A toy brand that sells through chain stores wants a flying toy for children from about eight years old and for adults who have never flown. It is a quadcopter in the shape of a flying saucer, with a cabin dome on top and a rim that lights up and can be seen from every side.

Beginners can't yet manage height, so the craft must hold it by itself. They will fly it into walls and furniture, so the blades must be shielded from the side all round. Flights are short and charging is slow. A child must therefore be able to fit a charged spare battery without tools, and must not be able to fit it the wrong way round.

The brand reopens its order every year. It expects each season's craft to fly like the last one and to take the same spare batteries and propellers. The remote and the charging lead come from the brand and are fixed.

| Need | Target or limit |
|---|---|
| Yearly volume | 200,000 |
| Width, height | at most 190 mm, 70 mm |
| Flying mass | at most 65 g |
| Hover on one charge | at least 6 min |
| Full thrust at half charge | at least 1.3 times the weight |
| Battery | 3.7 V nominal, the brand's limit for children's packs |
| Charging | USB Micro-B, 5 V, at most 100 min |
| Remote | 2.4 GHz, 50 m in the open |
| Surroundings | indoors or calm air, 5 to 40 °C |
| Knock from below on one landing point | 17 N, no lasting bend |
| Press on the power switch | 10 N, no damage |
| Fall onto a hard floor, any way up | 0.85 m, still flies |

---

**Four ducts inside one saucer**

Mass and width pull against each other, so I start there. I aim for 55 g. Adding up the pieces with paint, leads and screws gives about 59 g, so I size everything for 59 g. That is 15 g, or 0.145 N, a rotor.

The blades must be shielded, so each rotor runs in a duct through the saucer's body. The middle has to hold a battery and a circuit board, which takes a hub about 55 mm across. At the full 190 mm, with 11 mm of body outside each duct, the ducts could be about 56 mm and the propellers 51 mm. For the same thrust the ideal power falls as 1/diameter, about a fifth. The torque rises with diameter, from 0.54 to about 0.66 mN m, and that is more than the 0.6 mN m at which a 7 mm coreless motor is rated. Gears would cure that, but they add a shaft and bearings to each rotor. I stay with direct drive: 41.5 mm propellers in 46 mm ducts on a 72 mm square, and a saucer 170 mm across. The ducts' inner edges are 28.1 mm from the axis, so the 55 mm hub just clears them.

For the body I weigh a plastic skin against solid foam. The upper skin alone, 1 mm of ABS over about 14,000 mm², weighs 15 g, and with it the craft passes 65 g before it has duct walls. Solid expanded polypropylene at 0.03 g/cm³ needs about 223 cm³, or 6.7 g, and it gives when it hits a wall. It is steam moulded in one piece, in a mould parted at the rim, then primed and painted silver. The blade tips clear the duct by 2.1 mm.

Foam can't hold motors true, so a black ABS frame hangs below it with four arms and a motor pod on each. The foam is squeezed between this frame and the dome. Two towers and two fins on the frame keep it from turning.

**Thrust from a 7 mm motor**

The motor is a bought brushed coreless one, 7 x 16 mm, with a 1 mm shaft in two bushes. It gives 0.64 mN m an ampere. Hover takes 31,000 rpm and about 0.9 A. At full throttle on a full cell I expect 40,500 rpm: 14.75 g x (40.5/31)² is about 25 g a rotor, for 0.9 mN m and 1.5 A. At half charge I estimate 22 g.

Each motor goes into its pod from below, so thrust pushes the can against the ring at the pod's top. The bore there is 6.95 ±0.045 mm, a light press fit that has to be gauged. Lower down, two nibs and a slit, springy leg hold the can, and a barb on the leg snaps under it. The pod's lower end is the landing foot.

The propellers are polypropylene, two of each hand, with a 0.95 mm bore pressed 3 mm onto the shaft. A 1 mm gap over the pod lets a fork lift them off, so they can be sold as spares.

**The arm under a knock**

An arm is 5 mm wide and 4.8 mm high, with a 6.8 mm sleeve at its root and a 1.6 mm channel underneath for the leads. A 17 N knock on a foot acts 23.4 mm from the hub's wall, so the moment is about 400 N mm. The sleeve's section modulus, less the channel, is about 16 mm³, which gives 24 MPa. ABS yields near 40 MPa. A square rib round the hub's hatch ties the four roots together.

A fall is another matter. From 0.85 m the craft brings 0.059 x 9.81 x 0.85 = 0.49 J. At 17 N an arm stores only about 0.01 J. Wider arms would help, but they would weigh more and stand in the airflow. I keep them slim, and they stay weak in a fall.

Before release the disc needs foam feet that reach lower than the pods, and the fall and the 17 N knock must be tried on them. Their size has to be worked out first. If the foam crushes at 0.12 MPa, a foot 20 mm across gives 314 mm² x 0.12 MPa = 38 N, and over 8 mm that takes only 0.3 J. Larger feet would take more, but they would also push harder on the foam beside the ducts. The model still lacks these feet.

**A battery that a child can change**

A bare pouch is too soft for a child to handle, so the battery is a cased module, 50 x 28 x 11 mm. It holds a 380 mAh lithium polymer pouch and its own charger. It lies along one pair of arms, which leaves only 18 mm between its end and a pod. It can't slide out endways, so it goes in from below.

Two tabs in its long sides snap onto sills in the bay, and a pinch frees them. One cut corner stops it going in reversed. The contacts run minus, plus, plus, minus, so the connector's own polarity is right either way round. Four motors at 1.5 A, the lights and the electronics draw about 6.4 A, and two 4 A contacts a pole carry that.

The charger gives 0.3 A, and 0.38 Ah / 0.3 A is 76 min, or about 85 min with the taper at the end. A thermistor allows charging only from 0 to 45 °C.

**Board, lights and leads**

The flight board is 30 mm square and sits in a well in the foam, under a smoked transparent ABS dome that lets its lamps show. It carries the radio, motion sensor, barometer and motor switches. The barometer holds the height, and an open-cell pad covers it. The aerial is 31 mm of copper wire, a quarter wave at 2.4 GHz.

The rim light is a 5 mm adhesive strip with 25 lamps. Its seat is stepped in, so the lamps lie about 2 mm inside the rim.

Motor leads leave the can's lower end, climb a duct on the pod, run under the arm and rise through the hatch to keyed plugs on top of the board. Ribs 1.1 mm apart pinch each 1.2 mm pair in its channel. If a rotor jams, the firmware cuts the motors at 3 A after 0.1 s.

**Making and assembling it**

At 200,000 a year every ABS and polypropylene piece is injection moulded, and I shape them so that the moulds simply open and shut. The bay's sills, for instance, are open to the top.

Motors go into the frame first, then the flight board, its motor plugs and the contact board. The foam comes down from above with its strip on, and the strip is plugged in. Two screws driven up through the towers hold the dome, and the power button snaps in from above. The bay goes on with four screws, then the propellers. Each motor must be backed from below while its propeller is pressed on, because only the barb and the light press fit would take that push. To reach a motor's plug later, the bay comes off first, then the dome.

**Against the brief**

- Width and height: met as drawn, 170 and 60 mm. The missing feet may reach at most 10 mm below the pods.
- Mass: 59 g by addition, against 65 g, but without the foam feet; to be confirmed on a scale with them.
- Hover for 6 min: to be tested. If the cell gave the full 0.9 A a motor all the time, plus 0.3 A for the lights, 0.38 Ah would last 5.8 min. The motors are switched, so the cell gives less than that, and I expect about 7 min.
- Thrust at half charge: to be tested; 4 x 22 g / 59 g is 1.5.
- Battery of 3.7 V, USB Micro-B at 5 V: met. Charging time: to be tested, about 85 min.
- Radio reach and height hold: to be tested.
- 5 to 40 °C: the charger allows 0 to 45 °C at the cell, which warms as it charges, so charging near 40 °C is to be tested, and so is flight.
- 17 N on a foot: 24 MPa in the arm; the hub round the hatch is to be tested.
- 10 N on the button: to be tested. The switch reaches its stop after 0.25 mm, and the dome's ledge helps only after 0.6 mm. So the switch takes the whole press, and its maker must first confirm that it may.
- Fall from 0.85 m: missed in the worst attitude. Landing on one foot on a hard floor can bend an arm, hence the foam feet. They don't help in a fall on the dome, which is to be tested too.
- Blades shielded from the side (they turn 22 to 25 mm up, in foam that reaches from 18 to over 30 mm), rim lit on every side (with one 35 mm gap between lamps), battery not reversible (3 mm cut corner): met.
- Battery changed by a child without tools: the force of the pinch and the life of the tabs are to be tested.
- Same flight and same spares every season: not shown. Limits for motor speed and propeller thrust, and a gauge for the module, have to be fixed before the first order. The propellers' bores have their limits, ±0.03 mm, and are to be gauged.
- 200,000 a year: the processes suit it; the output of the moulds is to be tested.

design.py (build123d, millimetres) builds the pieces and their assembly, and ends with product, the parts list, where each made piece names the folder of its shop programs. Its other words: bodies: what moves as one, the first standing still; joins: how the copies of a body hold; joints: a tree, each at 0 in the pose drawn; after: joints that move first; holds_by: the pair that keeps a setting, or hand, or load; lifted: off the floor for this move; cables: drawn only; order: each copy with the way it comes from, and how far; show: about six seconds of the product at work; comes_out: pulls right out; limbs: a latch, tab or flap that bends as part of its piece; yearly: how many are made in a year; spec: the ratings, loads, sizes and flows of such a product; drives: what moves each axis; balances: it walks, flies, swims or balances; tolerances: datums, sizes and fits that matter, by piece. Part 1 of 2:

FILE: design.py
"""Flying-saucer toy quadcopter: a foam disc round four ducted propellers, with a smoked dome and a lit rim."""
import math

from build123d import *


# ---- Whole craft. Heights are over the feet; the nose is +y.
DISC_D = 170
HEIGHT = 60
ROTOR_PITCH = 72
ARM_R = ROTOR_PITCH / math.sqrt(2)
ARM_ANGLES = (45, 135, 225, 315)
DRAFT = 1
FINE_DRAFT = 0.6  # slender posts, ribs and bores
ARM_DRAFT = 2
WALL = 1  # ABS mouldings
SIDE_WALL = 1.1  # their upright walls
PLAY = 0.2
LEAD_IN = 0.3
WIDE_LEAD_IN = 0.6

# ---- Foam disc: solid, of expanded polypropylene beads. Its wrinkled skin is the tool's grain and is drawn smooth
FOAM_DENSITY = 0.03  # g/cm3
BELLY_Z = 18
BAND_R = 81.6  # seat of the LED strip, at the belly
BAND_TOP_Z = 24
BELLY_EDGE = 0.4
RIM_Z = 26.3
RIM_R = 1.4
RIM_SWEEP = 65
SHOULDER = (55, 37.3)  # radius and height half-way up the crown
CROWN_Z = 41.5
SEAT_Z = 41  # floor of the dome's seat
DUCT_D = 45.6  # at the belly; 46 at half height
DUCT_EDGE_R = 0.6
ROOM, ROOM_CORNER_R, ROOM_MOUTH = 40, 14, 1  # square well for the flight board, and its lead-in
GROOVE_Y, GROOVE_W, GROOVE_H = 7.5, 1.5, 2.2  # the strip's lead, 1.8 wide, is pressed into it

# ---- LED strip
STRIP_W, STRIP_T = 5, 0.3
STRIP_Z = 18.8
STRIP_PITCH = 20
STRIP_LAMPS = 25
STRIP_TAIL = 2  # degrees of tape before the first pads
STRIP_SWEEP = 358.5
STRIP_START = math.degrees(math.asin(GROOVE_Y / BAND_R))
STRIP_STEP = math.degrees(STRIP_PITCH / (BAND_R + STRIP_T))

# ---- Dome and power button
DOME_D = 50
DOME_WALL = 0.9
FOAM_SQUEEZE = 0.5  # the rim sinks so far into the foam
DOME_Z = SEAT_Z - FOAM_SQUEEZE
DOME_H = HEIGHT - DOME_Z
DOME_R = (DOME_D**2 / 4 + DOME_H**2) / (2 * DOME_H)
DOME_RIB_R, DOME_RIB_H = 17, 2.5  # inner end of the four ribs, and their foot over the rim
WINDOW_ANGLE, WINDOW_W, WINDOW_R, WINDOW_SILL, MULLION = 270, 8, 20, 4.5, 1.4
PORT_ANGLE, PORT_W, PORT_R, PORT_SILL = 315, 5, 19.3, 5.5
BEZEL_W, BEZEL_L, BEZEL_H = 7.6, 5.8, 0.4
BUTTON_ANGLE, BUTTON_R, BUTTON_D = 225, 18.5, 6
BUTTON_PROUD = 0.4
GUIDE_Z, GUIDE_D, LEDGE_T = 41.5, 8.5, 1.2  # lower end of the button's guide, and the ledge in it
LEG_W, LEG_ROOT_Z, LEG_BORE = 1.6, 48.3, 3.2  # two legs that snap the button into it
LEG_BARB_R, LEG_BARB_L = 3.5, 1.5
BUTTON_PLAY = 0.6  # up to the barbs and down to the guide's ledge, so that no stack of tolerances holds the switch down
LEG_BARB_Z = GUIDE_Z - BUTTON_PLAY
STEM_D, STEM_OFFSET, PRONG_W = 1.7, 2, 2.2

# ---- Frame
SEAM_Z = 13  # frame on battery bay
HUB_D = 55
TONGUE_X, TONGUE_W, TONGUE_BLEND = 28.5, 20, 4  # covers the strip's lead
PLATE_T = 1.1
HATCH, HATCH_CORNER_R = 32, 8  # opening under the board
BRACE, BRACE_T, BRACE_H, BRACE_CORNER_R = 35.4, 1.2, 4.5, 7  # square rib round it, which ties the arms' roots together
PLATE_WINDOW_W = 5.4
PLATE_WINDOWS = ((21.5, -8, 7, 90), (-21.5, 8, 7, 90), (6.5, -21.8, 9, 0))  # x, y, length, angle
ARM_W, ARM_TOP_Z = 5, 17.8
CHANNEL_W, CHANNEL_TOP_Z = 1.6, 14.6  # for the motor leads
GRIP_XS, GRIP_D, GRIP_GAP = (31, 43), 1.2, 1.1  # ribs that pinch the pair of leads in the channel
SLEEVE_W, SLEEVE_TOP_Z, SLEEVE_END = 6.8, 17.9, 35
SLEEVE_BLEND = 1.2  # takes the notch out of the step
GUSSET_W, GUSSET_END = 5.6, 19.5  # carries each arm's root on under that rib
POD_D, POD_TOP_Z = 9.6, 20.5
COLLAR_D, COLLAR_EDGE_R = 9.9, 0.6
EAR_SPAN, EAR_W, EAR_TOP_Z = 12, 4, 19.5
SLIT_W, SLIT_TOP_Z = 1.3, 16.5
CHEEK_L, CHEEK_GAP, CHEEK_Z, CHEEK_R = 7.6, 2.7, 0.5, 1.5  # wire duct on the arm's side of the pod
POD_BORE, POD_EYE = 6.95, 5.2  # seat for a 7 x 16 coreless motor under the pod's top
POD_BORE_BAND = 0.045  # plus or minus
NOTCH_Z = 3.5  # the leads pass under the motor into the duct
NIB_R, NIB_Z, NIB_ANGLE = 2, 5, 130  # two nibs centre the can's rear; shallow enough to strip off the core pin
LEG_PRELOAD = 0.2  # the outer leg springs so far on the can
HOOK_W, HOOK_H, HOOK_RAMP, HOOK_CORNER_R = 2.8, 0.4, 25, 0.5  # its barb under the can's rim and the brush cap
TOWER_X, TOWER_D, TOWER_BORE, TOWER_Z = 20.5, 6, 4, 39  # carry the dome; the bore takes a PH0 driver
KEY_R, KEY_H, KEY_NOSE = 27, 11, 2  # two fins that, with the towers, keep the disc from turning
POST_X, POST_BORE = 12.5, 1.4  # carry the board
REST_Y, REST_L = 13.4, 3.8  # ribs under the board's other two edges
CORNER_REST_R = 18  # and one under the switch
RIB_T = 1.2

# ---- Screws: 1.4 tapping, pan head
SCREW_D, SCREW_L = 1.4, 5
SCREW_HEAD_D, SCREW_HEAD_H = 2.7, 1.15
PILOT_D, CLEAR_D, BOSS_D = 1.1, 1.6, 3.3
SPIGOT_H, CUP_LEAD_IN = 1.2, 0.5  # each boss enters a cup on its mate
WEB = 1  # under a screw's head

# ---- Battery bay and module. They lie along one pair of arms; x of the module points to its connectors.
PACK_ANGLE = 135
PAN_H, PAN_EDGE_R = 6, 3
BOX_Z = 0.5  # the bay's rim: it guides the module over its whole height, and meets the ground before it
PACK_L, PACK_W, PACK_H, PACK_CORNER_R = 50, 28, 11, 1.5
PACK_KEY = 3  # one corner is cut off, so the module can't go in reversed
PACK_Z = SEAM_Z - WALL - PLAY - PACK_H  # it hangs on its barbs
CASE_H = PACK_H - WALL
BAY_SCREWS = (14, 40)  # along and across the module
ROOF_OPENING, ROOF_WINDOW = 26, 8
LATCH_ROOT, LATCH_TIP, LATCH_T, LATCH_GAP = -10.5, 4, 1.2, 1.4  # pinch tab in each long side of the module
BARB_L, BARB_H, BARB_Z, BARB_LAND = 3, 1, 7.4, 0.4  # square underneath, on a sill in the bay's wall
GRIP_X, GRIP_L, GRIP_H, GRIP_Z = -3, 6, 1, 3  # its finger pad
FINGER_W = 15  # notch for the finger in each side of the bay
VENT_L, VENT_W, VENT_ANGLE, VENT_Y = 4.5, 1.4, 60, 3.5
VENT_XS, BLIND_VENT_XS = (12.5, 17.5), (-15, -10)
BLIND_VENT_DEPTH, VENT_BACK = 0.5, (9, 13.5, 0.4)  # those under the pouch are shut behind
LAMP_AT, LAMP_HOLE = (2.6, 1.4), 1.6  # charging and full, each side of the charge board's axis
USB_NOTCH_W = 8.8  # USB Micro-B
LIP_H, LIP_TAPER = 0.8, 20  # locates the lid
CELL_L, CELL_W, CELL_T, CELL_BOARD = 36, 20, 7, 4  # 702035 pouch, with its protection board on the folded seal
CELL_X = -23.1
TAPE_L, TAPE_W, TAPE_T, TAPE_CORNER_R, TAPE_X = 14, 16, 0.5, 1, 0
CHARGER_L, CHARGER_W, CHARGER_X, CHARGER_Z = 9.4, 25.4, 18.9, 5.9  # charge board
LEDGE_Y = 11.5
CELL_PADS, SENSOR_PAD = ((-2.2, -1), (-2.2, -4.4)), (-2.6, 2.2)  # plus, minus and thermistor, on the charge board

# ---- Battery connector: 2.0 mm blades, minus, plus, plus, minus, so that it is right either way round
CONTACT_Y, CONTACT_PITCH, CONTACT_WAYS = -8.6, 2, 4
CONTACT_L, CONTACT_W, CONTACT_H, HEADER_H = 9, 4, 4.3, 2
CONTACT_BLADE, CONTACT_SLOT = (0.5, 2.4, 3.6), (0.9, 3.1, 4)
CONTACT_PIN, CONTACT_HOLE = 0.5, 0.9
LINK_L, LINK_W, LINK_X, LINK_Y = 17, 9, 15.1, -8.1  # contact board, under the frame, along the module
LINK_Z = SEAM_Z - WALL + PLAY + HEADER_H
LINK_SCREW, LINK_PEG, LINK_REST = (-4.5, -2.3), (5.9, 2.8), (5, -3.3)  # on that board
LINK_PADS = ((-6.4, 2.3), (-2.6, 2.3))  # plus and minus
LINK_PEG_D = 1.5

# ---- Motor: coreless 7 x 16
MOTOR_D, MOTOR_L, CAN_T = 7, 16, 0.3
SHAFT_D, SHAFT_OUT = 1, 5
NOSE_D, NOSE_H = 2.5, 0.5
BUSH_D, BUSH_L = 1.9, 1.5
MAGNET_D, MAGNET_END = 5, 11.5
CUP_D, CUP_T, CUP_END = 6.1, 0.35, 13
COMMUTATOR_D, COMMUTATOR_END = 1.6, 14.8
MOTOR_Z = POD_TOP_Z - WALL
HOOK_Z = MOTOR_Z - MOTOR_L - PLAY

# ---- Propeller
PROP_D = 41.5
PROP_PITCH = 18  # takes the motor's 0.9 mN m on a full cell
ROOT_ANGLE = 27
BLADE_CAMBER = 0.035  # mm for each mm squared of chord
BLADE = ((1, 1.6, 1.1), (2.5, 2.1, 1.1), (4, 2.5, 1.1), (6.5, 2.9, 1.05), (9.5, 3.45, 1), (13, 3.75, 0.95), (15, 3.65, 0.9), (17, 3.3, 0.9),
         (18.5, 2.8, 0.85), (19.5, 2.2, 0.85), (20.2, 1.5, 0.75), (20.6, 0.8, 0.6), (PROP_D / 2, 0.25, 0.4))  # radius, half chord, thickness
BLADE_LAND = 0.3  # at the nose and the trailing edge, where the mould parts
AEROFOIL = ((1, 0), (0.93, 0.5), (0.72, 0.9), (0.3, 1), (-0.4, 0.85), (-1, 0))  # place on the half chord, share of the thickness
AEROFOIL_STEPS = [1 - place for place, share in AEROFOIL]
PROP_HUB_D, PROP_HUB_H, BLADE_Z = 4.4, 4.4, 2
PROP_BORE, PROP_BORE_BAND = 0.95, 0.03  # pressed on the shaft; the band is plus or minus
PROP_GAP = 1  # over the pod, for a propeller fork
PROP_Z = POD_TOP_Z + PROP_GAP
PROP_BORE_L = MOTOR_Z + SHAFT_OUT - PROP_Z

# ---- Flight board and what stands on it
BOARD, BOARD_T, BOARD_CORNER_R, BOARD_Z = 30, 0.8, 2, 33
BOARD_TOP_Z = BOARD_Z + BOARD_T
WAY_PITCH, WAY_HOLE, WAY_PIN = 1.25, 0.5, 0.32  # 1.25 mm wire-to-board connectors
SOCKET_W, SOCKET_H, SOCKET_END, SOCKET_WALL, PLUG_OUT = 3.2, 4.2, 1.5, 0.5, 1.2
SOCKET_OFFSET = 0.45  # of the housing from its pins
MOTOR_SOCKETS = (((4.8, 12), 0), ((-4.8, 12), 0), ((-4.8, -12), 180), ((4.8, -12), 180))  # place and turn, on top of the board, in the arms' order
STRIP_SOCKET, STRIP_SOCKET_ANGLE = (11, 11), -45
SUPPLY_PADS, SUPPLY_HOLE = ((2.6, 7.6), (-1.1, 8.6)), 1.15  # plus and minus
SWITCH_L, SWITCH_W, SWITCH_BODY_H, SWITCH_H, SWITCH_KNOB_D, SWITCH_TRAVEL = 4.2, 3.2, 1.6, 2.5, 2, 0.25
SWITCH_XY = -(BUTTON_R - STEM_OFFSET) / math.sqrt(2)
BUTTON_Z = BOARD_TOP_Z + SWITCH_H
BAROMETER = (4.5, -2.5)
PAD_D, PAD_T = 10, 2
PAD_RING_BORE, PAD_RING_T = 4, 1.5  # the tape stays clear of the sensor's port
AERIAL_AT, AERIAL_ANGLE, AERIAL_D, THIN_HOLE = (-12.9, 12.5), -55, 0.5, 0.7
AERIAL_TAIL, AERIAL_RISE, AERIAL_BEND_R, AERIAL_RUN = 1.5, 9, 3, 17.3  # 31 over the board, a quarter wave
THIN_WIRE, SUPPLY_WIRE = 0.6, 1.3

UP = (Align.CENTER, Align.CENTER, Align.MIN)
DOWN = (Align.CENTER, Align.CENTER, Align.MAX)


def lean(height, angle=DRAFT):
    """How far a drafted wall moves over that height."""
    return height * math.tan(math.radians(angle))


def level(z, angle=0):
    """A level plane at height z, turned about the craft's axis."""
    return Plane.XY.rotated((0, 0, angle)).offset(z)


def polar(radius, angle):
    return radius * math.cos(math.radians(angle)), radius * math.sin(math.radians(angle))


def peg(d, height, angle=FINE_DRAFT):
    """A drafted round that is d across at its tip. Its root is on z = 0; a negative height hangs down."""
    root = d / 2 + lean(abs(height), angle)
    if height > 0:
        return Solid.make_cone(root, d / 2, height)
    return Solid.make_cone(d / 2, root, -height, Plane.XY.offset(height))


def turned(*points):
    """A solid of revolution from (radius, z) corners."""
    with BuildPart() as body:
        with BuildSketch(Plane.XZ):
            with BuildLine():
                Polyline(*points, close=True)
            make_face()
        revolve()
    return body.part


def lead_in(d, size=LEAD_IN):
    """The chamfer at the mouth of a bore that opens upward at z = 0."""
    return Solid.make_cone(d / 2 - LEAD_IN, d / 2 + size, LEAD_IN + size, Plane.XY.offset(-LEAD_IN - size))


def spigot(d, height, angle=FINE_DRAFT):
    """A peg with a chamfered tip."""
    r, up = d / 2, math.copysign(1, height)
    return turned((0, 0), (r + lean(abs(height) - LEAD_IN, angle), 0), (r, height - up * LEAD_IN), (r - LEAD_IN, height), (0, height))


def cup():
    """The seat of a boss's tip, down from z = 0."""
    r = (BOSS_D + PLAY) / 2
    return turned((0, 0), (r + CUP_LEAD_IN, 0), (r, -CUP_LEAD_IN), (r, -SPIGOT_H), (0, -SPIGOT_H))


def pilot(depth):
    """A tapping screw's drafted hole, down from z = 0."""
    return peg(PILOT_D - lean(depth, FINE_DRAFT), -depth) + lead_in(PILOT_D)


# ---------------------------------------------------------------- disc and strip
def well_plan(grow, keys):
    with BuildSketch() as plan:
        if keys:
            SlotOverall(2 * (KEY_R + PLAY + grow), RIB_T + 2 * (lean(KEY_H) + PLAY + grow), rotation=90)
        else:
            RectangleRounded(ROOM + 2 * grow, ROOM + 2 * grow, ROOM_CORNER_R + grow)
    return plan.sketch


def disc_well():
    """The board's room, with a groove for each tower and a slot for each fin of the frame. All are flared at the belly."""
    height = SEAT_Z - BELLY_Z
    with BuildPart() as well:
        for keys, depth in ((False, height), (True, KEY_H + 2 * PLAY)):
            with BuildSketch(level(BELLY_Z)):
                add(well_plan(0, keys))
            extrude(amount=depth, taper=DRAFT)
            with BuildSketch(level(BELLY_Z)):
                add(well_plan(ROOM_MOUTH, keys))
            extrude(amount=1.5 * ROOM_MOUTH, taper=45)
        with Locations((TOWER_X, 0, BELLY_Z), (-TOWER_X, 0, BELLY_Z)):
            add(peg(TOWER_D + PLAY, height, DRAFT))
            with Locations(Rot(180, 0, 0)):
                add(lead_in(TOWER_D + PLAY + 2 * lean(height), WIDE_LEAD_IN))
    return well.part


def disc_duct():
    return Solid.make_cone(DUCT_D / 2, DUCT_D / 2 + lean(HEIGHT - BELLY_Z), HEIGHT - BELLY_Z, level(BELLY_Z))


def disc_groove():
    with BuildPart() as groove:
        with Locations((DISC_D / 4, GROOVE_Y, BELLY_Z)):
            Box(DISC_D / 2, GROOVE_W, GROOVE_H, align=UP)
    return groove.part


def make_disc():
    seat_r = DOME_D / 2 + PLAY
    rim_x, rim_z = polar(RIM_R, RIM_SWEEP)
    under, over = ((DISC_D / 2 - RIM_R + rim_x, RIM_Z + side * rim_z) for side in (-1, 1))
    with BuildPart() as disc:
        with BuildSketch(Plane.XZ) as section:
            with BuildLine():
                Polyline((seat_r, CROWN_Z), (seat_r, SEAT_Z), (0, SEAT_Z), (0, BELLY_Z), (BAND_R, BELLY_Z),
                         (BAND_R + lean(BAND_TOP_Z - BELLY_Z), BAND_TOP_Z), under)
                ThreePointArc(under, (DISC_D / 2, RIM_Z), over)
                ThreePointArc(over, SHOULDER, (seat_r, CROWN_Z))
            make_face()
            chamfer(section.vertices().sort_by_distance((BAND_R, BELLY_Z))[0], BELLY_EDGE)
        revolve()
        with GridLocations(ROTOR_PITCH, ROTOR_PITCH, 2, 2):
            add(disc_duct(), mode=Mode.SUBTRACT)
        crown = disc.faces().filter_by(lambda f: f.center().Z > RIM_Z).sort_by(SortBy.AREA)[-1]
        fillet(crown.edges().filter_by(GeomType.BSPLINE), DUCT_EDGE_R)
        add(disc_well(), mode=Mode.SUBTRACT)
        add(disc_groove(), mode=Mode.SUBTRACT)
    return disc.part


def strip_faces(shift, count):
    """Planes on the strip's outer face, one a segment, so many segments on from the first pads."""
    radius = BAND_R + lean(STRIP_Z + STRIP_W / 2 - BELLY_Z) + STRIP_T
    return [Rot(0, 0, (k + shift) * STRIP_STEP) * Pos(radius, 0, STRIP_W / 2) * Rot(0, DRAFT, 0) * Plane.YZ.location for k in range(count)]


def make_strip_tape():
    low, high = (BAND_R + lean(STRIP_Z + z - BELLY_Z) for z in (0, STRIP_W))
    with BuildPart() as tape:
        with BuildSketch(Plane.XZ.rotated((0, 0, -STRIP_TAIL))):
            Polygon((low, 0), (low + STRIP_T, 0), (high + STRIP_T, STRIP_W), (high, STRIP_W), align=None)
        revolve(revolution_arc=STRIP_SWEEP)
    return tape.part


def make_strip_lamps():
    with BuildPart() as lamps:
        with Locations(*strip_faces(0.68, STRIP_LAMPS)):
            Box(2, 2.2, 0.8, align=UP)  # 2020 package
    return lamps.part


def make_strip_capacitors():
    with BuildPart() as capacitors:
        with Locations(*strip_faces(0.5, STRIP_LAMPS)):
            Box(0.8, 2, 0.6, align=UP)
    return capacitors.part


def make_strip_pads():
    with BuildPart() as pads:
        with BuildSketch(*strip_faces(0, STRIP_LAMPS + 1)):
            with GridLocations(1, 2.6, 1, 2):
                Rectangle(2.8, 1)
            Rectangle(1.2, 2)
        extrude(amount=0.1)
    return pads.part


# ---------------------------------------------------------------- dome and button
def dome_ball(radius):
    """A ball about the dome's centre, in the dome's coordinates: z = 0 is its rim."""
    return Solid.make_sphere(radius, Plane.XY.rotated((0, 0, 112)).offset(DOME_H - DOME_R))


def dome_openings():
    """The two lights of the rear window, and the port beside it: open toward the top of the mould."""
    light = (WINDOW_W - MULLION) / 2
    with BuildPart() as openings:
        for angle, y, width, radius, sill in ((WINDOW_ANGLE, (light + MULLION) / 2, light, WINDOW_R, WINDOW_SILL),
                                              (WINDOW_ANGLE, -(light + MULLION) / 2, light, WINDOW_R, WINDOW_SILL),
                                              (PORT_ANGLE, 0, PORT_W, PORT_R, PORT_SILL)):
            with BuildSketch(level(sill + 8, angle)):
                with Locations((radius + 4, y)):
                    RectangleRounded(8, width + 2 * lean(4, DRAFT), 0.8)
            extrude(amount=-8, taper=DRAFT)
    return openings.part


def button_bore():
    """The bore of the button's guide, in the dome's coordinates. A ledge on its outer side keys the button and takes a hard press."""
    with BuildPart() as bore:
        add(peg(BUTTON_D + PLAY / 2, GUIDE_Z - HEIGHT).moved(Pos(0, 0, HEIGHT - GUIDE_Z)))
        with Locations((LEG_W / 2 + 2 * PLAY, 0)):
            Box(BUTTON_D, 2 * BUTTON_D, LEDGE_T, align=(Align.MIN, Align.CENTER, Align.MIN), mode=Mode.SUBTRACT)
    return Rot(0, 0, BUTTON_ANGLE) * Pos(BUTTON_R, 0, GUIDE_Z - DOME_Z) * bore.part


def make_dome():
    post_z, guide_z = TOWER_Z - DOME_Z, GUIDE_Z - DOME_Z
    with BuildPart() as inside:
        with BuildSketch(level(DOME_H)):
            with PolarLocations(DOME_RIB_R + 5, 4):
                Rectangle(10, RIB_T + 2 * lean(DOME_H - DOME_RIB_H, FINE_DRAFT))
        extrude(amount=DOME_RIB_H - DOME_H, taper=FINE_DRAFT)
        with Locations((TOWER_X, 0, DOME_H), (-TOWER_X, 0, DOME_H)):
            add(spigot(BOSS_D, post_z - DOME_H))
        with Locations((*polar(BUTTON_R, BUTTON_ANGLE), DOME_H)):
            add(peg(GUIDE_D, guide_z - DOME_H))
        add(dome_ball(DOME_R - DOME_WALL / 2), mode=Mode.INTERSECT)
    with BuildPart() as bezel:
        with BuildSketch(level(0, PORT_ANGLE)):
            with Locations((PORT_R - 1.2 + BEZEL_L / 2, 0)):
                RectangleRounded(BEZEL_L, BEZEL_W, 1.6)
        extrude(amount=DOME_H)
        add(dome_ball(DOME_R + BEZEL_H), mode=Mode.INTERSECT)
    with BuildPart() as dome:
        add(dome_ball(DOME_R))
        split(bisect_by=Plane.XY)
        add(bezel.part)
        add(dome_ball(DOME_R - DOME_WALL), mode=Mode.SUBTRACT)
        add(inside.part)
        add(dome_openings(), mode=Mode.SUBTRACT)
        add(button_bore(), mode=Mode.SUBTRACT)
        with Locations(*[Location((x, 0, post_z), (180, 0, 0)) for x in (TOWER_X, -TOWER_X)]):
            add(pilot(SCREW_L + 2), mode=Mode.SUBTRACT)
    return dome.part


def button_hollow():
    """The button's inside, and the slits that leave four prongs: the stem, two legs, and a short one over the guide's ledge."""
    height, slit_h = HEIGHT - BUTTON_Z, LEG_ROOT_Z - BUTTON_Z
    slit = BUTTON_D + 2 * lean(slit_h, FINE_DRAFT)
    with BuildPart() as hollow:
        add(peg(LEG_BORE, height))
        add(Pos(-BUTTON_R, 0, DOME_Z - BUTTON_Z) * dome_ball(DOME_R + BUTTON_PROUD - SIDE_WALL), mode=Mode.INTERSECT)
        with BuildSketch():
            with GridLocations(LEG_W + BUTTON_D, PRONG_W + BUTTON_D, 2, 2):
                Rectangle(slit, slit)
        extrude(amount=slit_h, taper=FINE_DRAFT)
        Box(BUTTON_D, 2 * PRONG_W - LEG_W, GUIDE_Z + LEDGE_T + BUTTON_PLAY - BUTTON_Z, align=(Align.MIN, Align.CENTER, Align.MIN))
        with Locations((-STEM_OFFSET, 0, height)):
            add(peg(STEM_D, -height), mode=Mode.SUBTRACT)
    return hollow.part


def make_button():
    """z = 0 is the tip of the stem; x points away from the dome's axis. The cap follows the dome."""
    r, barb = (BUTTON_D - PLAY / 2) / 2, LEG_BARB_Z - BUTTON_Z
    with BuildPart() as barbs:
        add(turned((0, barb), (LEG_BARB_R, barb), (LEG_BARB_R, barb - LEAD_IN), (r - LEAD_IN, barb - LEG_BARB_L), (0, barb - LEG_BARB_L)))
        Box(LEG_W, 2 * BUTTON_D, HEIGHT, mode=Mode.INTERSECT)
    with BuildPart() as button:
        add(turned((0, 0), (r - lean(barb, FINE_DRAFT), 0), (r, barb), (r - lean(HEIGHT - LEG_BARB_Z, FINE_DRAFT), HEIGHT - BUTTON_Z), (0, HEIGHT - BUTTON_Z)))
        add(Pos(-BUTTON_R, 0, DOME_Z - BUTTON_Z) * dome_ball(DOME_R + BUTTON_PROUD), mode=Mode.INTERSECT)
        with Locations((0, 0, barb)):
            Box(LEG_W + PLAY, 2 * BUTTON_D, barb, align=DOWN, mode=Mode.SUBTRACT)
        add(barbs.part)
        add(button_hollow(), mode=Mode.SUBTRACT)
    return button.part


# ---------------------------------------------------------------- frame and bay
def hub_outline(inset=0.0):
    """Plan of the hub and of the bay's pan, at their seam."""
    with BuildSketch() as outline:
        Circle(HUB_D / 2 - inset)
        with Locations((TONGUE_X / 2, 0)):
            SlotCenterToCenter(TONGUE_X, TONGUE_W - 2 * inset)
        fillet(outline.vertices().filter_by_position(Axis.X, HUB_D / 4, TONGUE_X - 1), TONGUE_BLEND + inset)
    return outline.sketch


def arm_section(width, top, x):
    """Across an arm: a round back on two short flanks that lean in."""
    y, rise = polar(width / 2, ARM_DRAFT)
    shoulder_z = top - width / 2 + rise
    foot = y + lean(shoulder_z - SEAM_Z, ARM_DRAFT)
    with BuildSketch(Plane.YZ.offset(x)) as section:
        with BuildLine():
            Polyline((-y, shoulder_z), (-foot, SEAM_Z), (foot, SEAM_Z), (y, shoulder_z))
            ThreePointArc((y, shoulder_z), (0, top), (-y, shoulder_z))
        make_face()
    return section.sketch


def frame_arm():
    """One arm along x, from inside the hub: the root sleeve, its blend, and the bar."""
    sleeve, bar = (SLEEVE_W, SLEEVE_TOP_Z), (ARM_W, ARM_TOP_Z)
    with BuildPart() as arm:
        loft([arm_section(*sleeve, HUB_D / 4), arm_section(*sleeve, SLEEVE_END - SLEEVE_BLEND / 2),
              arm_section(*bar, SLEEVE_END + SLEEVE_BLEND / 2), arm_section(*bar, ARM_R)], ruled=True)
    return arm.part


def frame_pod():
    """One motor pod about its own axis, still solid, with the arm toward -x. Its lower end is the foot."""
    with BuildPart() as cheeks:
        with BuildSketch(level(SEAM_Z)):
            with Locations((-CHEEK_L / 2, 0)):
                Rectangle(CHEEK_L, ARM_W)
        extrude(amount=CHEEK_Z - SEAM_Z, taper=FINE_DRAFT)
        fillet(cheeks.edges().filter_by(Axis.Y).group_by(Axis.Z)[0].sort_by(Axis.X)[0], CHEEK_R)
        with BuildSketch(level(0)):
            Rectangle(3 * CHEEK_L, CHEEK_GAP + 2 * lean(SEAM_Z, FINE_DRAFT))
        extrude(amount=SEAM_Z, taper=FINE_DRAFT, mode=Mode.SUBTRACT)
    with BuildPart() as pod:
        with Locations((0, 0, SEAM_Z)):
            add(peg(POD_D - 2 * lean(SEAM_Z, FINE_DRAFT), -SEAM_Z))
            add(peg(COLLAR_D, POD_TOP_Z - SEAM_Z))
        fillet(pod.edges().group_by(Axis.Z)[-1], COLLAR_EDGE_R)
        fillet(pod.edges().group_by(Axis.Z)[0], LEAD_IN)
        add(cheeks.part)
        with BuildSketch(level(SEAM_Z)):
            RectangleRounded(EAR_W, EAR_SPAN, 0.5)  # ears that stiffen the ends of the slits
        extrude(amount=EAR_TOP_Z - SEAM_Z, taper=DRAFT)
    return pod.part


def pod_window():
    """Through the pod's top and down to the barb. Its outer face is the flat with which the leg bears on the can."""
    with BuildPart() as window:
        grow = lean(POD_TOP_Z - HOOK_Z)
        flat = MOTOR_D / 2 - LEG_PRELOAD
        with BuildSketch(level(POD_TOP_Z)):
            with Locations((flat - HOOK_W / 2, 0)):
                RectangleRounded(HOOK_W + 2 * grow, HOOK_W + 2 * (HOOK_CORNER_R + grow), HOOK_CORNER_R + grow)
        extrude(amount=HOOK_Z - POD_TOP_Z, taper=DRAFT)
        with Locations((0, 0, MOTOR_Z)):
            Cylinder(POD_EYE / 2, WALL, align=UP)
    return window.part


def pod_bore():
    """The motor's seat, open downward: the can's front is a light press fit; its rear lies between two nibs and the slit outer leg, which snaps under it."""
    r, tip = POD_BORE / 2, MOTOR_D / 2 - LEG_PRELOAD - HOOK_H
    mouth = r + lean(MOTOR_Z, FINE_DRAFT)
    with BuildPart() as bore:
        add(turned((0, MOTOR_Z), (r, MOTOR_Z), (mouth, LEAD_IN), (mouth + LEAD_IN, 0), (0, 0)))
        with Locations((0, 0, NIB_Z)):
            with Locations(*[polar(MOTOR_D / 2 + NIB_R, side * NIB_ANGLE) for side in (1, -1)]):
                Sphere(NIB_R, mode=Mode.SUBTRACT)
        with BuildSketch(Plane.XZ):
            Polygon((tip, MOTOR_Z), (tip, HOOK_Z - 0.4), (tip + 1, HOOK_Z - 0.4 - 1 / lean(1, HOOK_RAMP)), (tip + 1, MOTOR_Z), align=None)
        extrude(amount=HOOK_W / 2, both=True, mode=Mode.SUBTRACT)
        with BuildSketch():
            Rectangle(SLIT_W + 2 * lean(SLIT_TOP_Z, FINE_DRAFT), 2 * POD_D)
        extrude(amount=SLIT_TOP_Z, taper=FINE_DRAFT)
        with BuildSketch():
            with Locations((-CHEEK_L / 2, 0)):
                Rectangle(CHEEK_L, CHEEK_GAP)
        extrude(amount=NOTCH_Z, taper=FINE_DRAFT)
    return bore.part


def frame_room():
    """What is hollow under the hub and the arms."""
    ceiling = BELLY_Z - PLATE_T
    with BuildPart() as gusset:
        with BuildSketch(level(ceiling)):
            with Locations((GUSSET_END + HUB_D / 4, 0)):
                Rectangle(HUB_D / 2, GUSSET_W)
        extrude(amount=SEAM_Z - ceiling, taper=DRAFT)
        split(bisect_by=Plane((GUSSET_END, 0, CHANNEL_TOP_Z - 0.5), z_dir=(1, 0, 2.5)))
    with BuildPart() as channel:
        extrude(arm_section(CHANNEL_W, CHANNEL_TOP_Z, HUB_D / 4), amount=ARM_R - POD_D / 2 - 0.1 - HUB_D / 4, dir=(1, 0, 0))
        with Locations(*[(x, side * (GRIP_GAP + GRIP_D) / 2, SEAM_Z) for x in GRIP_XS for side in (1, -1)]):
            Cylinder(GRIP_D / 2, CHANNEL_TOP_Z - SEAM_Z, align=UP, mode=Mode.SUBTRACT)
    with BuildPart() as room:
        extrude(Pos(0, 0, SEAM_Z) * hub_outline(SIDE_WALL), amount=ceiling - SEAM_Z, taper=DRAFT)
        with PolarLocations(0, 4, ARM_ANGLES[0]):
            add(gusset.part, mode=Mode.SUBTRACT)
            add(channel.part)
    return room.part


def bay_screw_places():
    return [(Rot(0, 0, PACK_ANGLE) * place).position for place in GridLocations(*BAY_SCREWS, 2, 2).local_locations]


def link_place(at, z):
    """A point of the contact board, in the craft."""
    return Rot(0, 0, PACK_ANGLE) * Pos(LINK_X + at[0], LINK_Y + at[1], z)


def frame_key():
    """A fin on the hub's plate, along x, with a sloped nose that finds its slot in the foam."""
    start = HATCH / 2 + PLAY
    with BuildPart() as key:
        with BuildSketch(level(BELLY_Z)):
            with Locations(((start + KEY_R) / 2, 0)):
                Rectangle(KEY_R - start, RIB_T + 2 * lean(KEY_H))
        extrude(amount=KEY_H, taper=DRAFT)
        split(bisect_by=Plane((KEY_R - KEY_NOSE, 0, BELLY_Z + KEY_H), z_dir=(1, 0, 1)), keep=Keep.BOTTOM)
    return key.part


def make_frame():
    ceiling = BELLY_Z - PLATE_T
    towers, posts = [(TOWER_X, 0), (-TOWER_X, 0)], [(POST_X, 0), (-POST_X, 0)]
    rib_root = RIB_T + 2 * lean(BOARD_Z - BELLY_Z, FINE_DRAFT)
    with BuildPart() as frame:
        # hub, arms and pods
        extrude(Pos(0, 0, SEAM_Z) * hub_outline(), amount=BELLY_Z - SEAM_Z, taper=DRAFT)
        with PolarLocations(0, 4, ARM_ANGLES[0]):
            add(frame_arm())
        with PolarLocations(ARM_R, 4, ARM_ANGLES[0]):
            add(frame_pod())
        add(frame_room(), mode=Mode.SUBTRACT)
        with PolarLocations(ARM_R, 4, ARM_ANGLES[0]):
            add(pod_bore(), mode=Mode.SUBTRACT)
            add(pod_window(), mode=Mode.SUBTRACT)
        # hatch for the leads and plugs
        with BuildSketch(level(ceiling)):
            RectangleRounded(HATCH, HATCH, HATCH_CORNER_R)
            with GridLocations(HATCH, 1, 2, 1):
                SlotCenterToCenter(HATCH - 2 * POST_X, BOSS_D + 2, mode=Mode.SUBTRACT)
            for x, y, length, angle in PLATE_WINDOWS:
                with Locations((x, y)):
                    SlotOverall(length, PLATE_WINDOW_W, rotation=angle)
            with Locations((TONGUE_X + 3, -2)):
                SlotOverall(11, 7, rotation=90)
        extrude(amount=PLATE_T, mode=Mode.SUBTRACT)
        with BuildSketch(level(BELLY_Z)):
            RectangleRounded(BRACE, BRACE, BRACE_CORNER_R)
        extrude(amount=BRACE_H, taper=FINE_DRAFT)
        with BuildSketch(level(BELLY_Z + BRACE_H)):
            RectangleRounded(BRACE - 2 * BRACE_T, BRACE - 2 * BRACE_T, HATCH_CORNER_R)
        extrude(amount=-BRACE_H, taper=FINE_DRAFT, mode=Mode.SUBTRACT)
        # towers for the dome, posts and rests for the board
        with Locations(level(BELLY_Z)):
            with Locations(*towers):
                add(peg(TOWER_D, TOWER_Z + SPIGOT_H - BELLY_Z))
            with Locations(*posts):
                add(peg(BOSS_D, BOARD_Z - BELLY_Z))
        with BuildSketch(level(BELLY_Z)):
            with GridLocations(TOWER_X + POST_X, 1, 2, 1):
                Rectangle(TOWER_X - POST_X, rib_root)
        extrude(amount=BRACE_H, taper=FINE_DRAFT)
        with BuildSketch(level(ceiling)):
            for angle, radius in ((90, REST_Y), (270, REST_Y), (BUTTON_ANGLE, CORNER_REST_R)):
                with Locations(Location(polar(radius, angle), angle)):
                    Rectangle(REST_L, rib_root, align=(Align.MIN, Align.CENTER))
        extrude(amount=BOARD_Z - ceiling, taper=FINE_DRAFT)
        with PolarLocations(0, 2, 90):
            add(frame_key())
        with Locations(*towers):
            with Locations((0, 0, ceiling)):
                add(peg(TOWER_BORE, TOWER_Z - WEB - ceiling), mode=Mode.SUBTRACT)
            with Locations((0, 0, TOWER_Z + SPIGOT_H)):
                add(cup(), mode=Mode.SUBTRACT)
                Cylinder(CLEAR_D / 2, SPIGOT_H + WEB, align=DOWN, mode=Mode.SUBTRACT)
        with Locations(*posts):
            with Locations((0, 0, ceiling)):
                add(peg(POST_BORE, BOARD_Z - SCREW_L - ceiling), mode=Mode.SUBTRACT)
            with Locations((0, 0, BOARD_Z)):
                add(pilot(SCREW_L), mode=Mode.SUBTRACT)
        # bosses for the bay
        with Locations(*bay_screw_places()):
            with Locations((0, 0, ceiling)):
                add(spigot(BOSS_D, SEAM_Z - SPIGOT_H - ceiling))
            with Locations(Location((0, 0, SEAM_Z - SPIGOT_H), (180, 0, 0))):
                add(pilot(BELLY_Z - SEAM_Z + SPIGOT_H), mode=Mode.SUBTRACT)
        # boss, peg and rest for the contact board
        seat = LINK_Z + BOARD_T
        with Locations(link_place(LINK_SCREW, ceiling)):
            add(peg(BOSS_D, seat - ceiling))
            add(peg(BOSS_D - 0.1, seat + SCREW_L + WALL - ceiling))
        with Locations(link_place(LINK_SCREW, seat) * Rot(180, 0, 0)):
            add(pilot(SCREW_L), mode=Mode.SUBTRACT)
        with Locations(link_place(LINK_PEG, ceiling), link_place(LINK_REST, ceiling)):
            add(peg(LINK_PEG_D + 1, seat - ceiling))
        with Locations(link_place(LINK_PEG, seat)):
            add(spigot(LINK_PEG_D, -BOARD_T - 2 * LEAD_IN))
    return frame.part


def pack_outline(grow=0.0, corner=PACK_CORNER_R):
    """Plan of the module, with its keyed corner."""
    with BuildSketch() as outline:
        Rectangle(PACK_L + 2 * grow, PACK_W + 2 * grow)
        chamfer(outline.vertices().sort_by_distance((-PACK_L, -PACK_W))[0], PACK_KEY + grow * (2 - math.sqrt(2)))
        fillet(outline.vertices(), corner)
    return outline.sketch


def bay_pocket():
    """The module's place, open downward, with a flared mouth. In the bay's coordinates z = 0 is the seam, and x is the module's."""
    depth = SEAM_Z - WALL - BOX_Z
    mouth = PLAY + lean(depth, FINE_DRAFT)
    with BuildPart() as pocket:
        for grow, height, taper in ((mouth, depth, FINE_DRAFT), (mouth + CUP_LEAD_IN, 1.5, 30)):
            with BuildSketch(level(BOX_Z - SEAM_Z)):
                add(pack_outline(grow, PACK_CORNER_R + grow))
            extrude(amount=height, taper=taper)
    return pocket.part


def bay_room():
    """What is hollow in the pan, on both sides of the module."""
    with BuildPart() as room:
        extrude(Rot(0, 0, -PACK_ANGLE) * hub_outline(WALL), amount=WALL - PAN_H, taper=DRAFT)
        fillet(room.edges().group_by(Axis.Z)[0], PAN_EDGE_R - WALL)
        with BuildSketch(level(-PAN_H)):
            Rectangle(2 * HUB_D, PACK_W + 2 * (PLAY + SIDE_WALL + lean(PAN_H, FINE_DRAFT)))
        extrude(amount=PAN_H, taper=FINE_DRAFT, mode=Mode.SUBTRACT)
    return room.part


def bay_sills():
    """A notch in the top of each long wall: the module's barbs rest on its floor."""
    with BuildPart() as sills:
        with BuildSketch():
            with Locations((LATCH_TIP - BARB_L / 2, PACK_W / 2 + WALL), (LATCH_TIP - BARB_L / 2, -PACK_W / 2 - WALL)):
                Rectangle(BARB_L + 6 * PLAY, 2 * WALL)
        extrude(amount=PACK_Z + BARB_Z - SEAM_Z, taper=DRAFT)
    return sills.part


def make_bay():
    box_h = SEAM_Z - BOX_Z
    rim = PLAY + SIDE_WALL + 2 * lean(box_h, FINE_DRAFT)
    with BuildPart() as box:
        with BuildSketch():
            add(pack_outline(rim, PACK_CORNER_R + rim))
        extrude(amount=-box_h, taper=FINE_DRAFT)
        with BuildSketch(Plane.XZ):
            with Locations((GRIP_X, -box_h)):
                Trapezoid(FINGER_W + 1, box_h - PAN_H, 85, align=(Align.CENTER, Align.MIN))
        extrude(amount=PACK_W, both=True, mode=Mode.SUBTRACT)
    with BuildPart() as bay:
        extrude(Rot(0, 0, -PACK_ANGLE) * hub_outline(), amount=-PAN_H, taper=DRAFT)
        fillet(bay.edges().group_by(Axis.Z)[0], PAN_EDGE_R)
        add(box.part)
        add(bay_room(), mode=Mode.SUBTRACT)
        add(bay_pocket(), mode=Mode.SUBTRACT)
        add(bay_sills(), mode=Mode.SUBTRACT)
        # openings in the roof; the battery plug hangs free in the side of the largest
        with BuildSketch():
            Rectangle(ROOF_OPENING, PACK_W + 2 * PLAY)
            with Locations((-CHARGER_X, 0)):
                RectangleRounded(ROOF_WINDOW, PACK_W - 6, 1.5)
            with Locations((CHARGER_X, 5)):
                RectangleRounded(ROOF_WINDOW, PACK_W / 2, 1.5)
            with Locations((0, CONTACT_Y)):
                RectangleRounded(CHARGER_X + CONTACT_L / 2 + 0.8, CONTACT_W + 2, 0.5, align=(Align.MIN, Align.CENTER))
        extrude(amount=-WALL, mode=Mode.SUBTRACT)
        # sunk screw seats
        with GridLocations(*BAY_SCREWS, 2, 2):
            with Locations((0, 0, WALL - PAN_H)):
                add(peg(TOWER_D, PAN_H - WALL))
            with Locations((0, 0, -PAN_H)):
                add(peg(TOWER_BORE, PAN_H - SPIGOT_H - WEB), mode=Mode.SUBTRACT)
            add(cup(), mode=Mode.SUBTRACT)
            Cylinder(CLEAR_D / 2, PAN_H, align=DOWN, mode=Mode.SUBTRACT)
    return bay.part


# ---------------------------------------------------------------- battery module
def latch_slits():
    """Behind each pinch tab and past its tip, right through the case."""
    grow = lean(CASE_H, FINE_DRAFT)
    with BuildPart() as slits:
        with BuildSketch():
            with Locations((LATCH_ROOT, PACK_W / 2 - LATCH_T - LATCH_GAP - grow)):
                RectangleRounded(LATCH_TIP - LATCH_ROOT + LATCH_GAP, LATCH_GAP + 2 * grow, 0.5, align=(Align.MIN, Align.MIN))
            with Locations((LATCH_TIP, PACK_W / 2 - LATCH_T - LATCH_GAP / 2)):
                Rectangle(LATCH_GAP, 2 * LATCH_T, align=(Align.MIN, Align.MIN))
            mirror(about=Plane.XZ)
        extrude(amount=CASE_H, taper=FINE_DRAFT)
    return slits.part


def latch_pads():
    """The barb at each tab's tip, and the finger pad lower down."""
    face, root = PACK_W / 2, PACK_W / 2 - LATCH_T / 2
    with BuildPart() as pads:
        with BuildSketch(Plane.YZ.offset(LATCH_TIP)):
            Polygon((root, BARB_Z), (face + BARB_H, BARB_Z), (face + BARB_H, BARB_Z + BARB_LAND), (face, CASE_H), (root, CASE_H), align=None)
        extrude(amount=-BARB_L)
        with BuildSketch(Plane.YZ.offset(GRIP_X)):
            Polygon((root, 0.6), (face + GRIP_H - 0.3, 0.6), (face + GRIP_H, GRIP_Z), (face + 0.1, GRIP_Z + 1.5), (face, CASE_H), (root, CASE_H), align=None)
        extrude(amount=GRIP_L / 2, both=True)
        mirror(about=Plane.XZ)
    return pads.part


def case_room():
    """Its sides step in behind the pinch tabs, so the cell is shut in all round."""
    with BuildPart() as room:
        with BuildSketch(level(CASE_H)):
            add(pack_outline(-SIDE_WALL, 0.5))
            with Locations(((LATCH_ROOT + LATCH_TIP + LATCH_GAP) / 2, 0)):
                with GridLocations(1, PACK_W - 2 * SIDE_WALL, 1, 2):
                    Rectangle(LATCH_TIP + LATCH_GAP - LATCH_ROOT + 2 * SIDE_WALL, 2 * (LATCH_T + LATCH_GAP), mode=Mode.SUBTRACT)
        extrude(amount=WALL - CASE_H, taper=FINE_DRAFT)
        fillet(room.edges().group_by(Axis.Z)[0], 0.3)
    return room.part


def usb_notch():
    with BuildPart() as notch:
        with BuildSketch(level(CASE_H)):
            with Locations((PACK_L / 2, 0)):
                Rectangle(4 * WALL, USB_NOTCH_W)
        extrude(amount=CHARGER_Z + BOARD_T - 0.5 - CASE_H, taper=DRAFT)
    return notch.part


def make_case():
    stop_x = CHARGER_X - CHARGER_L / 2 - PLAY / 2
    with BuildPart() as case:
        with BuildSketch(level(CASE_H)):
            add(pack_outline())
        extrude(amount=-CASE_H, taper=FINE_DRAFT)
        fillet(case.edges().group_by(Axis.Z)[0], 0.5)
        add(case_room(), mode=Mode.SUBTRACT)
        add(latch_pads())
        add(latch_slits(), mode=Mode.SUBTRACT)
        # ledges under the charge board, and stops that take the push of the USB plug
        for x, length, top in ((stop_x + 0.4, 2, CHARGER_Z), (CHARGER_X + 2, RIB_T + 0.1, CHARGER_Z), (stop_x - 0.6, 1.2, CHARGER_Z + 1.5)):
            with BuildSketch(level(WALL)):
                with Locations((x, LEDGE_Y + 1), (x, -LEDGE_Y - 1)):
                    Rectangle(length, 2)
            extrude(amount=top - WALL, taper=FINE_DRAFT)
        add(usb_notch(), mode=Mode.SUBTRACT)
        with Locations((sum(BLIND_VENT_XS) / 2, 0, WALL)):
            Box(*VENT_BACK, align=UP)
        for xs, depth in ((VENT_XS, WALL), (BLIND_VENT_XS, BLIND_VENT_DEPTH)):
            with BuildSketch():
                for side in (-1, 1):
                    with Locations(*[(x, side * VENT_Y) for x in xs]):
                        SlotOverall(VENT_L, VENT_W, rotation=side * VENT_ANGLE)
            extrude(amount=depth, mode=Mode.SUBTRACT)
        with Locations(*[(CHARGER_X + LAMP_AT[0], side * LAMP_AT[1]) for side in (-1, 1)]):
            Cylinder(LAMP_HOLE / 2, WALL, align=UP, mode=Mode.SUBTRACT)
    return case.part


def make_lid():
    """z = 0 is the face that is welded on the case."""
    inner_l, inner_w = PACK_L - 2 * SIDE_WALL - PLAY, PACK_W - 2 * SIDE_WALL - PLAY
    with BuildPart() as lid:
        with BuildSketch():
            add(pack_outline())
        extrude(amount=WALL)
        chamfer(lid.edges().group_by(Axis.Z)[-1], WIDE_LEAD_IN)
        with BuildSketch():  # clear of the pinch tabs
            with Locations(((LATCH_ROOT + LATCH_TIP + LATCH_GAP) / 2, 0)):
                with GridLocations(1, PACK_W, 1, 2):
                    RectangleRounded(LATCH_TIP + LATCH_GAP - LATCH_ROOT, 2 * (LATCH_T + LATCH_GAP), 0.5)
        extrude(amount=WALL, mode=Mode.SUBTRACT)
        with BuildSketch():
            with Locations((-inner_l / 2 + RIB_T / 2, 0)):
                Rectangle(RIB_T, inner_w / 2)
            with Locations((-4, 0)):
                with GridLocations(inner_l - 20, inner_w - RIB_T, 2, 2):
                    Rectangle(6, RIB_T)
            with Locations((inner_l / 2 - RIB_T / 2, 8)):
                Rectangle(RIB_T, 4)
        extrude(amount=-LIP_H, taper=LIP_TAPER)
        with Locations(*[(CHARGER_X, side * (inner_w / 2 - 0.8)) for side in (-1, 1)]):
            add(spigot(1.4, CHARGER_Z + BOARD_T + PLAY / 2 - CASE_H))  # keep the charge board on its ledges
        with BuildSketch():
            with Locations((CHARGER_X, CONTACT_Y)):
                Rectangle(CONTACT_L + 2 * (PLAY + LEAD_IN), CONTACT_W + 2 * (PLAY + LEAD_IN))
        extrude(amount=WALL, taper=math.degrees(math.atan(LEAD_IN / WALL)), mode=Mode.SUBTRACT)
    return lid.part


def make_cell():
    """z = 0 is the taped face, x = 0 the end away from the leads."""
    with BuildPart() as cell:
        Box(CELL_L - CELL_BOARD, CELL_W, CELL_T, align=(Align.MIN, Align.CENTER, Align.MIN))
        fillet(cell.edges().filter_by(Axis.X), 0.3 * CELL_T)
        fillet(cell.faces().sort_by(Axis.X)[0].edges(), 0.8)
    return cell.part


def make_cell_protection():
    with BuildPart() as board:
        with Locations((CELL_L - CELL_BOARD / 2, 0, 0.1)):
            Box(CELL_BOARD, CELL_W - 1, CELL_T - 2, align=UP)
        fillet(board.edges().filter_by(Axis.X), 0.5)
    return board.part


def make_cell_tape():
    with BuildPart() as tape:
        with BuildSketch():
            RectangleRounded(TAPE_L, TAPE_W, TAPE_CORNER_R)
        extrude(amount=TAPE_T)
    return tape.part


def contact_places():
    return GridLocations(CONTACT_PITCH, 1, CONTACT_WAYS, 1)

def make_charge_board():
    with BuildPart() as board:
        with BuildSketch():
            RectangleRounded(CHARGER_L, CHARGER_W, 0.5)
            with Locations((0, CONTACT_Y)):
                with contact_places():
                    Circle(CONTACT_HOLE / 2, mode=Mode.SUBTRACT)
            with Locations(*CELL_PADS):
                Circle(SUPPLY_HOLE / 2, mode=Mode.SUBTRACT)
            with Locations(SENSOR_PAD):
                Circle(THIN_HOLE / 2, mode=Mode.SUBTRACT)
        extrude(amount=BOARD_T)
    return board.part


def make_contact_board():
    with BuildPart() as board:
        with BuildSketch():
            RectangleRounded(LINK_L, LINK_W, BOARD_CORNER_R)
            with Locations((CHARGER_X - LINK_X, CONTACT_Y - LINK_Y)):
                with contact_places():
                    Circle(CONTACT_HOLE / 2, mode=Mode.SUBTRACT)
            with Locations(*LINK_PADS):
                Circle(SUPPLY_HOLE / 2, mode=Mode.SUBTRACT)
            with Locations(LINK_SCREW, LINK_PEG):
                Circle(CLEAR_D / 2, mode=Mode.SUBTRACT)
        extrude(amount=BOARD_T)
    return board.part


def make_battery_socket():
    """z = 0 lies on the charge board. Each slot holds a forked spring contact, which is left out"""
    with BuildPart() as socket:
        Box(CONTACT_L, CONTACT_W, CONTACT_H, align=UP)
        with contact_places():
            Box(CONTACT_PIN, CONTACT_PIN, 2, align=DOWN)
            with Locations((0, 0, CONTACT_H)):
                Box(*CONTACT_SLOT, align=DOWN, mode=Mode.SUBTRACT)
        chamfer([edge for mouth in socket.faces().sort_by(Axis.Z)[-1].inner_wires() for edge in mouth.edges()], LEAD_IN)
    return socket.part


def make_battery_plug():
    """The blade header. z = 0 lies against the contact board's underside."""
    with BuildPart() as plug:
        Box(CONTACT_L, CONTACT_W, HEADER_H, align=DOWN)
        with contact_places():
            Box(CONTACT_PIN, CONTACT_PIN, BOARD_T + 0.7, align=UP)
            with Locations((0, 0, -HEADER_H)):
                Box(*CONTACT_BLADE, align=DOWN)
        chamfer(plug.edges().group_by(Axis.Z)[0], 0.15)
    return plug.part


# ---------------------------------------------------------------- motor: z = 0 is the can's front face
def make_motor_can():
    r, nose, bush = MOTOR_D / 2, NOSE_D / 2, BUSH_D / 2
    with BuildPart() as can:
        add(turned((bush, NOSE_H), (nose, NOSE_H), (nose, 0), (r, 0), (r, -MOTOR_L), (r - CAN_T, -MOTOR_L), (r - CAN_T, -0.4),
                   (nose, -0.4), (nose, -MAGNET_END), (bush, -MAGNET_END)))
        fillet(can.edges().filter_by(GeomType.CIRCLE).filter_by_position(Axis.Z, 0, 0).sort_by(SortBy.RADIUS)[-1], 0.4)
    return can.part


def make_motor_magnet():
    return turned((NOSE_D / 2, -1), (MAGNET_D / 2, -1), (MAGNET_D / 2, -MAGNET_END), (NOSE_D / 2, -MAGNET_END))


def make_motor_bushes():
    with BuildPart() as bushes:
        with Locations((0, 0, NOSE_H), (0, 0, BUSH_L - MAGNET_END)):
            Cylinder(BUSH_D / 2, BUSH_L, align=DOWN)
            Cylinder(SHAFT_D / 2 + 0.03, BUSH_L, align=DOWN, mode=Mode.SUBTRACT)
    return bushes.part


def make_motor_cap():
    with BuildPart() as cap:
        with Locations((0, 0, -MOTOR_L)):
            Cylinder(MOTOR_D / 2 - CAN_T, MOTOR_L - CUP_END - 0.4, align=UP)
        with Locations((0, 0, -COMMUTATOR_END - 0.25)):
            Cylinder(MAGNET_D / 2, MOTOR_L, align=UP, mode=Mode.SUBTRACT)
        with Locations((0, 0, -COMMUTATOR_END + 0.6)):
            with PolarLocations(COMMUTATOR_D / 2 + 0.13, 2):
                with Locations((0, 1)):
                    Box(0.2, 3, 0.6)  # brushes
    return cap.part


def make_motor_shaft():
    with BuildPart() as shaft:
        with Locations((0, 0, SHAFT_OUT)):
            Cylinder(SHAFT_D / 2, SHAFT_OUT + COMMUTATOR_END + 0.2, align=DOWN)
        chamfer(shaft.edges().group_by(Axis.Z)[-1], 0.1)
    return shaft.part


def make_motor_winding():
    """The self-supporting cup, with its hub and commutator."""
    r, hub, shaft = CUP_D / 2, COMMUTATOR_D / 2, SHAFT_D / 2
    return turned((r, -1), (r, -CUP_END), (hub, -CUP_END), (hub, -COMMUTATOR_END), (shaft, -COMMUTATOR_END), (shaft, -MAGNET_END - 0.1),
                  (hub, -MAGNET_END - 0.1), (hub, 1 - CUP_END), (r - CUP_T, 1 - CUP_END), (r - CUP_T, -1))


# ---------------------------------------------------------------- propellers
def camber_z(radius, y, hand):
    """Height of the blade's camber line. The leading edge is toward y = hand."""
    slope = min(PROP_PITCH / (2 * math.pi * radius), math.tan(math.radians(ROOT_ANGLE)))
    return BLADE_Z + hand * slope * y - BLADE_CAMBER * y**2


def blade_face(radius, half_chord, thickness, side, hand):
    """Points of the aerofoil, from its round nose to its thin trailing edge: side 1 the back, -1 the face."""
    return [(y := hand * place * half_chord, camber_z(radius, y, hand) + side * (BLADE_LAND + share * (thickness - BLADE_LAND)) / 2) for place, share in AEROFOIL]


def propeller(hand):
    """hand 1 turns anticlockwise, seen from above. z = 0 is the hub's lower face."""
    with BuildPart() as blade:
        for row in BLADE:
            back, face = (blade_face(*row, side, hand) for side in (1, -1))
            with BuildSketch(Plane.YZ.offset(row[0])):
                with BuildLine():
                    add(Edge.make_spline([Vector(p) for p in back], parameters=AEROFOIL_STEPS))
                    Line(back[-1], face[-1])
                    add(Edge.make_spline([Vector(p) for p in face], parameters=AEROFOIL_STEPS))
                    Line(face[0], back[0])
                make_face()
        loft()
    with BuildPart() as prop:
        Cylinder(PROP_HUB_D / 2, PROP_HUB_H, align=UP)
        fillet(prop.edges().group_by(Axis.Z)[-1], 1.2)
        with PolarLocations(0, 2):
            add(blade.part)
        with Locations(Rot(180, 0, 0)):
            Cylinder(PROP_BORE / 2, PROP_BORE_L, align=DOWN, mode=Mode.SUBTRACT)  # the shaft's tip is the stop
            add(lead_in(PROP_BORE), mode=Mode.SUBTRACT)
    return prop.part


def make_propeller_ccw():
    return propeller(1)


def make_propeller_cw():
    return propeller(-1)


# ---------------------------------------------------------------- flight board and its fittings
def way_places(ways):
    return GridLocations(WAY_PITCH, 1, ways, 1)


def make_flight_board():
    with BuildPart() as board:
        with BuildSketch():
            RectangleRounded(BOARD, BOARD, BOARD_CORNER_R)
            with GridLocations(2 * POST_X, 1, 2, 1):
                Circle(CLEAR_D / 2, mode=Mode.SUBTRACT)
            with Locations(*[Location(at, angle) for at, angle in MOTOR_SOCKETS]):
                with way_places(2):
                    Circle(WAY_HOLE / 2, mode=Mode.SUBTRACT)
            with Locations(Location(STRIP_SOCKET, STRIP_SOCKET_ANGLE)):
                with way_places(3):
                    Circle(WAY_HOLE / 2, mode=Mode.SUBTRACT)
            with Locations(*SUPPLY_PADS):
                Circle(SUPPLY_HOLE / 2, mode=Mode.SUBTRACT)
            with Locations(AERIAL_AT):
                Circle(THIN_HOLE / 2, mode=Mode.SUBTRACT)
        extrude(amount=BOARD_T)
    return board.part


def wire_socket(ways):
    """An upright 1.25 mm header; z = 0 lies on the board, and way 1 is toward -x."""
    length = (ways - 1) * WAY_PITCH + 2 * SOCKET_END
    with BuildPart() as socket:
        with Locations((0, SOCKET_OFFSET)):
            Box(length, SOCKET_W, SOCKET_H, align=UP)
        with Locations((0, SOCKET_OFFSET, 1)):
            Box(length - 2 * SOCKET_WALL, SOCKET_W - 2 * SOCKET_WALL, SOCKET_H, align=UP, mode=Mode.SUBTRACT)
        chamfer(socket.faces().sort_by(Axis.Z)[-1].inner_wires()[0].edges(), LEAD_IN)
        with Locations((0, SOCKET_OFFSET - SOCKET_W / 2, 2)):
            Box(1, 2 * SOCKET_WALL, SOCKET_H, align=UP, mode=Mode.SUBTRACT)  # keyway
        with way_places(ways):
            with Locations((0, 0, -BOARD_T - 0.7)):
                Cylinder(WAY_PIN / 2, BOARD_T + 0.7 + 3, align=UP)
    return socket.part


def wire_plug(ways):
    """Its crimp housing, in the header's coordinates."""
    length = (ways - 1) * WAY_PITCH + 2 * SOCKET_END
    with BuildPart() as plug:
        with Locations((0, SOCKET_OFFSET, 1)):
            Box(length - 2 * SOCKET_WALL + 0.02, SOCKET_W - 2 * SOCKET_WALL + 0.02, SOCKET_H - 1, align=UP)
        chamfer(plug.edges().group_by(Axis.Z)[0], LEAD_IN)
        with Locations((0, SOCKET_OFFSET, SOCKET_H)):
            Box(length, SOCKET_W - 0.4, PLUG_OUT, align=UP)
            with Locations((0, SOCKET_WALL - SOCKET_W / 2)):
                Box(0.8, 0.6, 2, align=DOWN)  # key
        with way_places(ways):
            Cylinder(WAY_PIN / 2, 3.2, align=UP, mode=Mode.SUBTRACT)
    return plug.part


def make_motor_socket():
    return wire_socket(2)


def make_motor_plug():
    return wire_plug(2)


def make_strip_socket():
    return wire_socket(3)


def make_strip_plug():
    return wire_plug(3)


def make_switch_body():
    with BuildPart() as body:
        Box(SWITCH_L, SWITCH_W, SWITCH_BODY_H, align=UP)
        with GridLocations(SWITCH_L, 2.15, 2, 2):
            Box(0.6, 0.5, 0.5, align=UP)  # terminals
        with Locations((0, 0, SWITCH_BODY_H)):
            Cylinder(SWITCH_KNOB_D / 2 + 0.05, 0.5 + SWITCH_TRAVEL, align=DOWN, mode=Mode.SUBTRACT)
    return body.part


def make_switch_knob():
    with BuildPart() as knob:
        with Locations((0, 0, SWITCH_H)):
            Cylinder(SWITCH_KNOB_D / 2, SWITCH_H - SWITCH_BODY_H + 0.5, align=DOWN)
    return knob.part


def make_barometer_ring():
    with BuildPart() as ring:
        Cylinder(PAD_D / 2, PAD_RING_T, align=UP)
        Hole(PAD_RING_BORE / 2)
    return ring.part


def make_barometer_pad():
    with BuildPart() as pad:
        Cylinder(PAD_D / 2, PAD_T, align=UP)
    return pad.part


def make_aerial():
    """z = 0 is the board's top."""
    with BuildPart() as aerial:
        with BuildLine(Plane.XZ):
            FilletPolyline((0, -AERIAL_TAIL), (0, AERIAL_RISE + AERIAL_BEND_R), (AERIAL_BEND_R + AERIAL_RUN, AERIAL_RISE + AERIAL_BEND_R), radius=AERIAL_BEND_R)
        with BuildSketch(level(-AERIAL_TAIL)):
            Circle(AERIAL_D / 2)
        sweep()
    return aerial.part


def make_screw():
    r, head = SCREW_D / 2, SCREW_HEAD_D / 2
    with BuildPart() as screw:
        add(turned((0, -SCREW_L), (0.15, -SCREW_L), (r, 0.8 * SCREW_D - SCREW_L), (r, 0), (head, 0), (head, 0.65), (0.95, SCREW_HEAD_H), (0, SCREW_HEAD_H)))
        with BuildSketch(level(SCREW_HEAD_H)):
            Rectangle(SCREW_D, 0.35)
            Rectangle(0.35, SCREW_D)
        extrude(amount=-0.8, mode=Mode.SUBTRACT)
    return screw.part
